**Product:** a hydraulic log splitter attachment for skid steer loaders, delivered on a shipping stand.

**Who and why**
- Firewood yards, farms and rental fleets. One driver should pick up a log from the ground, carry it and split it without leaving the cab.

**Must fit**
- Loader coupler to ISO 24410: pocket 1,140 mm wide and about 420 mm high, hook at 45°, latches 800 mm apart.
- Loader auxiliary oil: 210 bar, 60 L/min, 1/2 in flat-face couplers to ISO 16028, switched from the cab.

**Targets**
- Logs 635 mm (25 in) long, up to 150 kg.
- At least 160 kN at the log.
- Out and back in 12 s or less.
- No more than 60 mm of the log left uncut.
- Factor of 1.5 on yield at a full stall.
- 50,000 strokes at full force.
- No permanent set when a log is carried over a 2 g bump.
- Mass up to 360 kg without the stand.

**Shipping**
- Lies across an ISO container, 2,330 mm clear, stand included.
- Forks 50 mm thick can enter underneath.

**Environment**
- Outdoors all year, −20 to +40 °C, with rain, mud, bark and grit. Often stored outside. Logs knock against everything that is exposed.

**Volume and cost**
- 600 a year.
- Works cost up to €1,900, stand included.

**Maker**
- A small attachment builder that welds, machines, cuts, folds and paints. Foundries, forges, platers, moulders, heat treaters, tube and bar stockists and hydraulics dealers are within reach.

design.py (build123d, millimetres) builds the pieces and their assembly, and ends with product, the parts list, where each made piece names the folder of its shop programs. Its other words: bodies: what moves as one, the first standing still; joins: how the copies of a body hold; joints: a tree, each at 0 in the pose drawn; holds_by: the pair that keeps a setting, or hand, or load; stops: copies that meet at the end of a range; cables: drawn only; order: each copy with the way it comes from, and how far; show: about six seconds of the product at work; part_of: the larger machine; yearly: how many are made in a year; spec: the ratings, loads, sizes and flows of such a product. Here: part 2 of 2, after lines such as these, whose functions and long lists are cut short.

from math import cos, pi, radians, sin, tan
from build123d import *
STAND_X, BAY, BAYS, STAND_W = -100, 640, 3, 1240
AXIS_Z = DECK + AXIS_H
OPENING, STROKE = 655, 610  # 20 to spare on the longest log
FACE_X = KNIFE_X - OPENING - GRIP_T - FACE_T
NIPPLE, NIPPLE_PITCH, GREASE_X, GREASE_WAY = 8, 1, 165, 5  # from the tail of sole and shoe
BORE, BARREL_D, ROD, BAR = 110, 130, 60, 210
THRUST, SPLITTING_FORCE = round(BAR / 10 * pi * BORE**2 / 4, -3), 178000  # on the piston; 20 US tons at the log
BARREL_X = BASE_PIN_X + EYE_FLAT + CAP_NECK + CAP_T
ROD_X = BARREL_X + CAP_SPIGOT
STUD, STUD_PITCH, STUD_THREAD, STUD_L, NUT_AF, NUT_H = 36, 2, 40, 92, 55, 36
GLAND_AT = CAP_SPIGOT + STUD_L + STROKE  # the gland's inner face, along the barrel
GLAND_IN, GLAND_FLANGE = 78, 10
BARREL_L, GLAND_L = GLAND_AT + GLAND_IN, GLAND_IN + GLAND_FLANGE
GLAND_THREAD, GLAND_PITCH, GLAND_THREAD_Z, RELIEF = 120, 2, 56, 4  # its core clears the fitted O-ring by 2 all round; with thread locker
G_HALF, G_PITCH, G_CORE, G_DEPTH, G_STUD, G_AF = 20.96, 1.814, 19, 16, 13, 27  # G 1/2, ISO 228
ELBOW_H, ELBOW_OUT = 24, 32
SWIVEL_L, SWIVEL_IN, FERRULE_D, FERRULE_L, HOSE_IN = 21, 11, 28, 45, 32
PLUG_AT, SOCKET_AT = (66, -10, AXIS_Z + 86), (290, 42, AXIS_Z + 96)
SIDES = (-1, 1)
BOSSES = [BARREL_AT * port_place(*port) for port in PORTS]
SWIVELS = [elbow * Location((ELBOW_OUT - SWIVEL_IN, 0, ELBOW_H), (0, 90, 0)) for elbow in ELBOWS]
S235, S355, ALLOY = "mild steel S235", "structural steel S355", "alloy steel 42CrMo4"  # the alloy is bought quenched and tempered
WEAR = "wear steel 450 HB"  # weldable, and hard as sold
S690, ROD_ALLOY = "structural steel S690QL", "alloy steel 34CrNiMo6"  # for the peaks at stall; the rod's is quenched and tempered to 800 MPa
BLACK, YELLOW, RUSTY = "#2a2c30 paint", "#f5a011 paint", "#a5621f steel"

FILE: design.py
MADE = {
    (S355, BLACK): ["Beam", "Mount plate", "Hook lip", "Side plate", "Latch plate", "Latch rib", "Mount foot", "Upper gusset", "Lower gusset",
                    "Guide strip", "Nose plate", "Nose rib", "Shoe", "Sole", "Pusher face", "Grip plate",
                    "Barrel", "Base cap", "Base eye", "Port boss"],
    (S690, BLACK): ["Deck", "Anchor lug", "Pusher rib"],
    (S355, YELLOW): ["Cheek", "Wedge lid"],
    (WEAR, YELLOW): ["Knife", "Wing"],
    (S235, YELLOW): ["Cover", "Cover side"],
    ("steel C45", BLACK): ["Gland"],
    (ALLOY, "steel"): ["Piston"],
    (ROD_ALLOY, "chrome"): ["Rod"],
    (ALLOY, "zinc steel"): ["Base pin", "Rod pin"],
    (S235, RUSTY): ["Stand rail", "Stand cross tube", "Stand post", "Stand foot", "Stand leg"],
}
PIECES = {name: {"folder": name.lower().replace(" ", "_"), "material": material, "finish": finish}
          for (material, finish), names in MADE.items() for name in names}


def thread(male, d, pitch, start, end):
    as_point = lambda p: p if isinstance(p, list) else [0, 0, p]
    return {"male": male, "d": d, "pitch": pitch, "from": as_point(start), "to": as_point(end)}


def bought(name, material, finish, *threads, **more):
    return {"bought": name, "material": material, "finish": finish, **({"threads": list(threads)} if threads else {}), **more}


def copies(name, count):
    return [f"{name}-{i + 1}" for i in range(count)]


def put(way, travel, *names):
    return {"put": list(names), "from": way, "travel": travel}


def both(name, travel):
    """One copy from each side."""
    return [put(NEAR, travel, f"{name}-1"), put(FAR, travel, f"{name}-2")]


def from_below(name):
    return [{"put": [copy], "path": [[0, 0, -18], [0, side * 45, 0], [0, 0, 250]]} for side, copy in zip(SIDES, copies(name, 2))]


def fitted(how, *names):
    return {"put": list(names), "in_place": how}


PIECES["Barrel"]["threads"] = [thread(False, GLAND_THREAD, GLAND_PITCH, GLAND_AT + GLAND_THREAD_Z, BARREL_L)]
PIECES["Gland"]["threads"] = [thread(True, GLAND_THREAD, GLAND_PITCH, GLAND_THREAD_Z, GLAND_IN - RELIEF)]
ZINC = ("zinc steel", "zinc steel")
PUSH_HOSE = "hydraulic hose assembly DN12 EN 857 2SC with spiral guard, G 1/2 swivel to ISO 16028 flat-face plug 1/2 in, 275 bar"
RETURN_HOSE = "hydraulic hose assembly DN12 EN 857 2SC with spiral guard, G 1/2 swivel to ISO 16028 flat-face socket 1/2 in, 275 bar"
SWIVEL_THREAD = thread(False, G_HALF, G_PITCH, 0, SWIVEL_IN)
PIECES |= {
    "Grip bolt": {"bought": "ISO4017 M8x35"},  # goes in with thread locker
    "Grip washer": {"bought": "ISO7089 M8"},
    "Cover screw": {"bought": "ISO7380 M8x16"},  # goes in with thread locker
    "Rod washer": bought("shim ring 25 x 35 x 2, steel, DIN 988", "steel", "steel"),
    "Base washer": bought("shim ring 40 x 50 x 2, steel, DIN 988", "steel", "steel"),
    "Base keeper bolt": {"bought": "ISO4017 M8x55"},
    "Base keeper nut": {"bought": "ISO7040 M8"},
    "Rod keeper bolt": {"bought": "ISO4017 M6x35"},
    "Rod keeper nut": {"bought": "ISO7040 M6"},
    "Grease nipple": bought("grease fitting M8x1 with cone head", *ZINC, thread(True, NIPPLE, NIPPLE_PITCH, -5.5, 0)),
    "Piston nut": bought("all-metal lock nut DIN 980 M36x2, class 10", "steel", "blackened steel", thread(False, STUD, STUD_PITCH, 0, NUT_H)),
    "Rod bush": bought("wrapped composite bush 60 x 65 x 40", "mild steel strip with sintered bronze and PTFE lining", "tin-plated steel"),
    "Rod seal": bought("hydraulic rod seal 60 x 70 x 7, polyurethane u-cup, 400 bar", "TPU", "blue"),
    "Wiper": bought("rod wiper 60 x 68.6 x 5.3, polyurethane", "TPU", "blue"),
    "Gland O-ring": {"bought": "ORING 105x4", "material": "rubber NBR"},
    "Rod O-ring": {"bought": "ORING 31x3", "material": "rubber NBR"},
    "Piston O-ring": {"bought": "ORING 94x5.3", "material": "rubber NBR"},
    "Backup ring": bought("back-up ring 105.6 x 112 x 1.5, NBR 90", "rubber NBR", "black rubber"),
    "Piston seal": bought("piston seal ring 110 x 103.4 x 6, polyurethane, for an ISO 7425-1 groove, 400 bar", "TPU", "blue"),
    "Wear band": bought("split piston guide ring 110 x 107 x 15", "PA6-GF30", "red plastic", flexible=True),
    "Elbow": bought("hydraulic adjustable elbow G 1/2 with O-ring to G 1/2 60 degree cone, 315 bar", *ZINC,
                    thread(True, G_HALF, G_PITCH, -G_STUD, 0), thread(True, G_HALF, G_PITCH, [ELBOW_OUT - G_STUD, 0, ELBOW_H], [ELBOW_OUT, 0, ELBOW_H])),
    "Push hose swivel": bought(PUSH_HOSE, *ZINC, SWIVEL_THREAD),
    "Push hose": bought(PUSH_HOSE, "rubber NBR with wire braid", "black rubber", flexible=True),
    "Coupler plug": bought(PUSH_HOSE, *ZINC),
    "Return hose swivel": bought(RETURN_HOSE, *ZINC, SWIVEL_THREAD),
    "Return hose": bought(RETURN_HOSE, "rubber NBR with wire braid", "black rubber", flexible=True),
    "Coupler socket": bought(RETURN_HOSE, *ZINC),
    "Plug cap": bought("dust cap for ISO 16028 plug 1/2 in", "rubber NBR", "#c8202a plastic"),
    "Socket cap": bought("dust cap for ISO 16028 socket 1/2 in", "rubber NBR", "#c8202a plastic"),
    "Strap": bought("woven polyester cord strapping 19 x 1, tied", "polyester webbing", "white plastic", flexible=True),
}

# MIG fillets: 10 at the lugs, the knife and in the sole's slots, 8 elsewhere on plate of 10 and more, 0.7 x the wall on thinner pieces.
# The pusher's ribs are welded outside, and inside only above and below the rod's seat. Groove welds at the base cap, the hook lip and
# both edges of the deck. The guide strips are welded through the deck's slots and with a 5 fillet on the ledge, so that no bead lies
# in the T-slot; the tang's slots in deck and floor are filled flush. Knife and wings are preheated in the welding jig and take
# low-hydrogen 690 MPa wire; the S690 plates take low-hydrogen wire and limited heat. No bead is drawn
WELDS = [("Knife-1", "Beam-1"), ("Knife-1", "Deck-1"), ("Knife-1", "Nose plate-1"), ("Deck-1", "Beam-1"), ("Beam-1", "Mount plate-1"),
         ("Deck-1", "Mount plate-1"), ("Hook lip-1", "Mount plate-1"), ("Nose plate-1", "Beam-1"), ("Nose plate-1", "Deck-1"),
         ("Wedge lid-1", "Nose plate-1"), ("Sole-1", "Shoe-1"), ("Pusher face-1", "Sole-1"), ("Base cap-1", "Barrel-1"),
         ("Base eye-1", "Base cap-1"), ("Cover side-1", "Cover-1")]
for n in (1, 2):
    WELDS += [(f"{piece}-{n}", other if other[-1].isdigit() else f"{other}-{n}") for piece, others in {
        "Guide strip": ["Deck-1"], "Wing": ["Cheek"], "Cheek": ["Knife-1", "Nose plate-1", "Deck-1", "Wedge lid-1"],
        "Side plate": ["Mount plate-1", "Hook lip-1"], "Latch plate": ["Mount plate-1", "Side plate"], "Latch rib": ["Mount plate-1", "Latch plate"],
        "Mount foot": ["Mount plate-1"],
        "Upper gusset": ["Mount plate-1", "Anchor lug"], "Lower gusset": ["Mount plate-1", "Beam-1"], "Anchor lug": ["Mount plate-1", "Deck-1"],
        "Nose rib": ["Nose plate-1"], "Pusher rib": ["Sole-1", "Pusher face-1"], "Port boss": ["Barrel-1"], "Stand leg": ["Stand rail"],
        "Stand rail": ["Stand cross tube-2", "Stand cross tube-3"]}.items() for other in others]
for i, post in enumerate(copies("Stand post", 4)):
    WELDS += [(upright_tube, tube) for upright_tube in (post, f"Stand foot-{i + 1}") for tube in (f"Stand rail-{i % 2 + 1}", f"Stand cross tube-{1 + i // 2 * BAYS}")]

UP, DOWN, FRONT, REAR, NEAR, FAR = [0, 0, 1], [0, 0, -1], [1, 0, 0], [-1, 0, 0], [0, -1, 0], [0, 1, 0]
PORT_WAYS = [list(Plane(boss).z_dir) for boss in BOSSES]
RAM = ["Rod-1", "Rod O-ring-1", "Piston-1", "Piston nut-1", "Piston O-ring-1", "Piston seal-1", "Shoe-1", "Sole-1", "Pusher face-1", "Rod pin-1",
       *[copy for name in ("Wear band", "Pusher rib", "Grip plate", "Grease nipple", "Rod washer", "Rod keeper bolt", "Rod keeper nut") for copy in copies(name, 2)],
       *copies("Grip bolt", 4), *copies("Grip washer", 4)]

product = {
    "name": "Skid steer log splitter on its shipping stand",
    "yearly": 600,
    "part_of": "skid steer loader",
    "pieces": PIECES,
    "bodies": {"frame": ["Beam-1"], "ram": RAM},

    "joins": [
        *[[*pair, "weld"] for pair in WELDS], ["Rod bush-1", "Gland-1", "press"],
        ["Rod seal-1", "Gland-1", "press"],  # folded into its groove, where its lips are squeezed
        ["Plug cap-1", "Coupler plug-1", "press"], ["Socket cap-1", "Coupler socket-1", "press"],  # stretched on by hand
        ["Coupler plug-1", "Push hose-1", "crimp"], ["Push hose swivel-1", "Push hose-1", "crimp"],
        ["Coupler socket-1", "Return hose-1", "crimp"], ["Return hose swivel-1", "Return hose-1", "crimp"],
        *[["Beam-1", f"Stand cross tube-{i}", "rests"] for i in (2, 3, 4)],
        *[[strap, held, "tie"] for strap in copies("Strap", 2) for held in ("Mount plate-1", "Stand cross tube-1")]],
    "joints": [{"name": "stroke", "type": "slide", "on": "frame", "moves": "ram", "at": [FACE_X, 0, AXIS_Z], "axis": FRONT,
                "range": [0, STROKE], "holds_by": "load"}],  # oil moves it, and holds it once the loader's valve shuts
    "stops": [{"joint": "stroke", "at": 0, "between": ["Rod-1", "Base cap-1"]}, {"joint": "stroke", "at": STROKE, "between": ["Piston-1", "Gland-1"]}],
    "order": [
        {"put": ["Beam-1"]},
        {"group": "track", "steps": [{"put": ["Deck-1"]}, put(UP, 40, *copies("Guide strip", 2))]},  # clamped round a slot gauge
        put(UP, 30, "@track"), put(FRONT, 180, "Knife-1"), put(FRONT, 30, "Nose plate-1"), put(FRONT, 30, *copies("Nose rib", 2)),
        put(UP, 240, *copies("Cheek", 2)), *both("Wing", 100), put(UP, 30, "Wedge lid-1"),
        {"group": "mount", "steps": [
            {"put": ["Mount plate-1"]}, put(REAR, 30, "Hook lip-1"), *both("Side plate", 30), put(UP, 60, *copies("Latch plate", 2)),
            put(UP, 80, *copies("Latch rib", 2)), put(FRONT, 30, *copies("Mount foot", 2))]},
        put(REAR, 50, "@mount"), put(FRONT, 50, *copies("Lower gusset", 2)),
        put(UP, 260, *copies("Anchor lug", 2)), put(FRONT, 150, *copies("Upper gusset", 2)),  # the lugs are welded on a dummy pin
        {"group": "pusher", "steps": [
            {"put": ["Shoe-1"]}, put(UP, 30, "Sole-1"), put(UP, 30, "Pusher face-1"), put(UP, 200, *copies("Pusher rib", 2)),
            put(FRONT, 30, *copies("Grip plate", 2)), put(REAR, 120, *copies("Grip washer", 4)), put(REAR, 120, *copies("Grip bolt", 4)),
            *both("Grease nipple", 20)]},
        {"put": ["@pusher"], "path": [[-330, 0, 0], [0, 0, 300]]},
        {"group": "gland", "steps": [
            {"put": ["Gland-1"]}, put(REAR, 50, "Rod bush-1"), put(FRONT, 40, "Rod seal-1"), put(FRONT, 20, "Wiper-1"),
            put(REAR, 50, "Backup ring-1"), put(REAR, 50, "Gland O-ring-1")]},
        {"group": "piston", "steps": [
            {"put": ["Piston-1"]}, put(REAR, 40, "Piston O-ring-1"), put(REAR, 40, "Piston seal-1"), fitted("opened", *copies("Wear band", 2))]},
        {"group": "rod", "steps": [
            {"put": ["Rod-1"]}, put(REAR, 830, "@gland"), put(REAR, 90, "Rod O-ring-1"), put(REAR, 110, "@piston"), put(REAR, 50, "Piston nut-1")]},
        {"group": "cylinder", "steps": [
            {"put": ["Barrel-1"]}, *[put(way, 30, boss) for way, boss in zip(PORT_WAYS, copies("Port boss", 2))],  # then bored and honed
            put(REAR, 30, "Base cap-1"), put(REAR, 30, "Base eye-1"), put(FRONT, 820, "@rod"),
            *[put(way, 30, elbow) for way, elbow in zip(PORT_WAYS, copies("Elbow", 2))]]},
        put(UP, 250, "@cylinder"),
        put(NEAR, 170, "Base pin-1"), *both("Base washer", 30),
        put(UP, 70, *copies("Base keeper bolt", 2)), *from_below("Base keeper nut"),
        put(NEAR, 140, "Rod pin-1"), *both("Rod washer", 40),
        put(UP, 50, *copies("Rod keeper bolt", 2)), *from_below("Rod keeper nut"),
        {"put": ["Push hose swivel-1", "Push hose-1", "Coupler plug-1"], "path": [list(12 * Plane(SWIVELS[0]).z_dir), [0, 0, 500]]},
        {"put": ["Return hose swivel-1", "Return hose-1", "Coupler socket-1"], "path": [[-12, 0, 0], [0, 0, 500]]},
        {"put": ["Plug cap-1"], "path": [[-21, 0, 0], [0, 0, 80]]}, {"put": ["Socket cap-1"], "path": [[-21, 0, 0], [0, 0, 80]]},
        {"group": "cover", "steps": [{"put": ["Cover-1"]}, put(FAR, 30, "Cover side-1")]},
        put(UP, 330, "@cover"), put(NEAR, 20, "Cover screw-1", "Cover screw-2"), put(FAR, 20, "Cover screw-3", "Cover screw-4"),
        {"group": "stand", "steps": [
            {"put": ["Stand rail-1"]}, put(FAR, 30, "Stand cross tube-2", "Stand cross tube-3"), put(FAR, 30, "Stand rail-2"),
            put(UP, 80, *copies("Stand post", 4)), put(UP, 180, "Stand cross tube-1", "Stand cross tube-4"),
            put(DOWN, 40, *copies("Stand foot", 4), *copies("Stand leg", 2))]},
        put(DOWN, 260, "@stand"), fitted("tied", *copies("Strap", 2)),
    ],
    "cables": [{"d": 3, "finish": "#c8202a plastic", "through": [  # the dust cap's tether
        ["frame", list(Vector(PLUG_AT) + step), way] for step, way in (((0, 16, 8), [-1, 2, 0]), ((-8, 46, 32), FRONT), ((36, 16, 2), [0, -2, -1]))]}],
    "spec": {
        "mates": [[boss, "G1/2"] for boss in copies("Port boss", 2)],
        "work": [{"drive": "stroke", "by": "fluid", "out": "stroke", "travel": STROKE, "newtons": SPLITTING_FORCE, "rated": THRUST}],
        "loads": [{"in": "Barrel-1", "bar": BAR}, {"joint": "stroke", "newtons": THRUST}],
        "flows": [{"of": "oil", "bar": BAR, "in": [PLUG_AT[0] + 5, *PLUG_AT[1:]], "out": [ROD_X + 15, 0, AXIS_Z + 46], "bore": 9},
                  {"of": "oil", "bar": BAR, "in": [SOCKET_AT[0] + 5, *SOCKET_AT[1:]], "out": [BARREL_X + GLAND_AT - 20, 0, AXIS_Z + 42], "bore": 9}],
    },
    "show": [{"move": {"stroke": STROKE}, "seconds": 3.5, "steady": True}, {"move": {"stroke": 0}, "seconds": 2.5, "steady": True}],
}
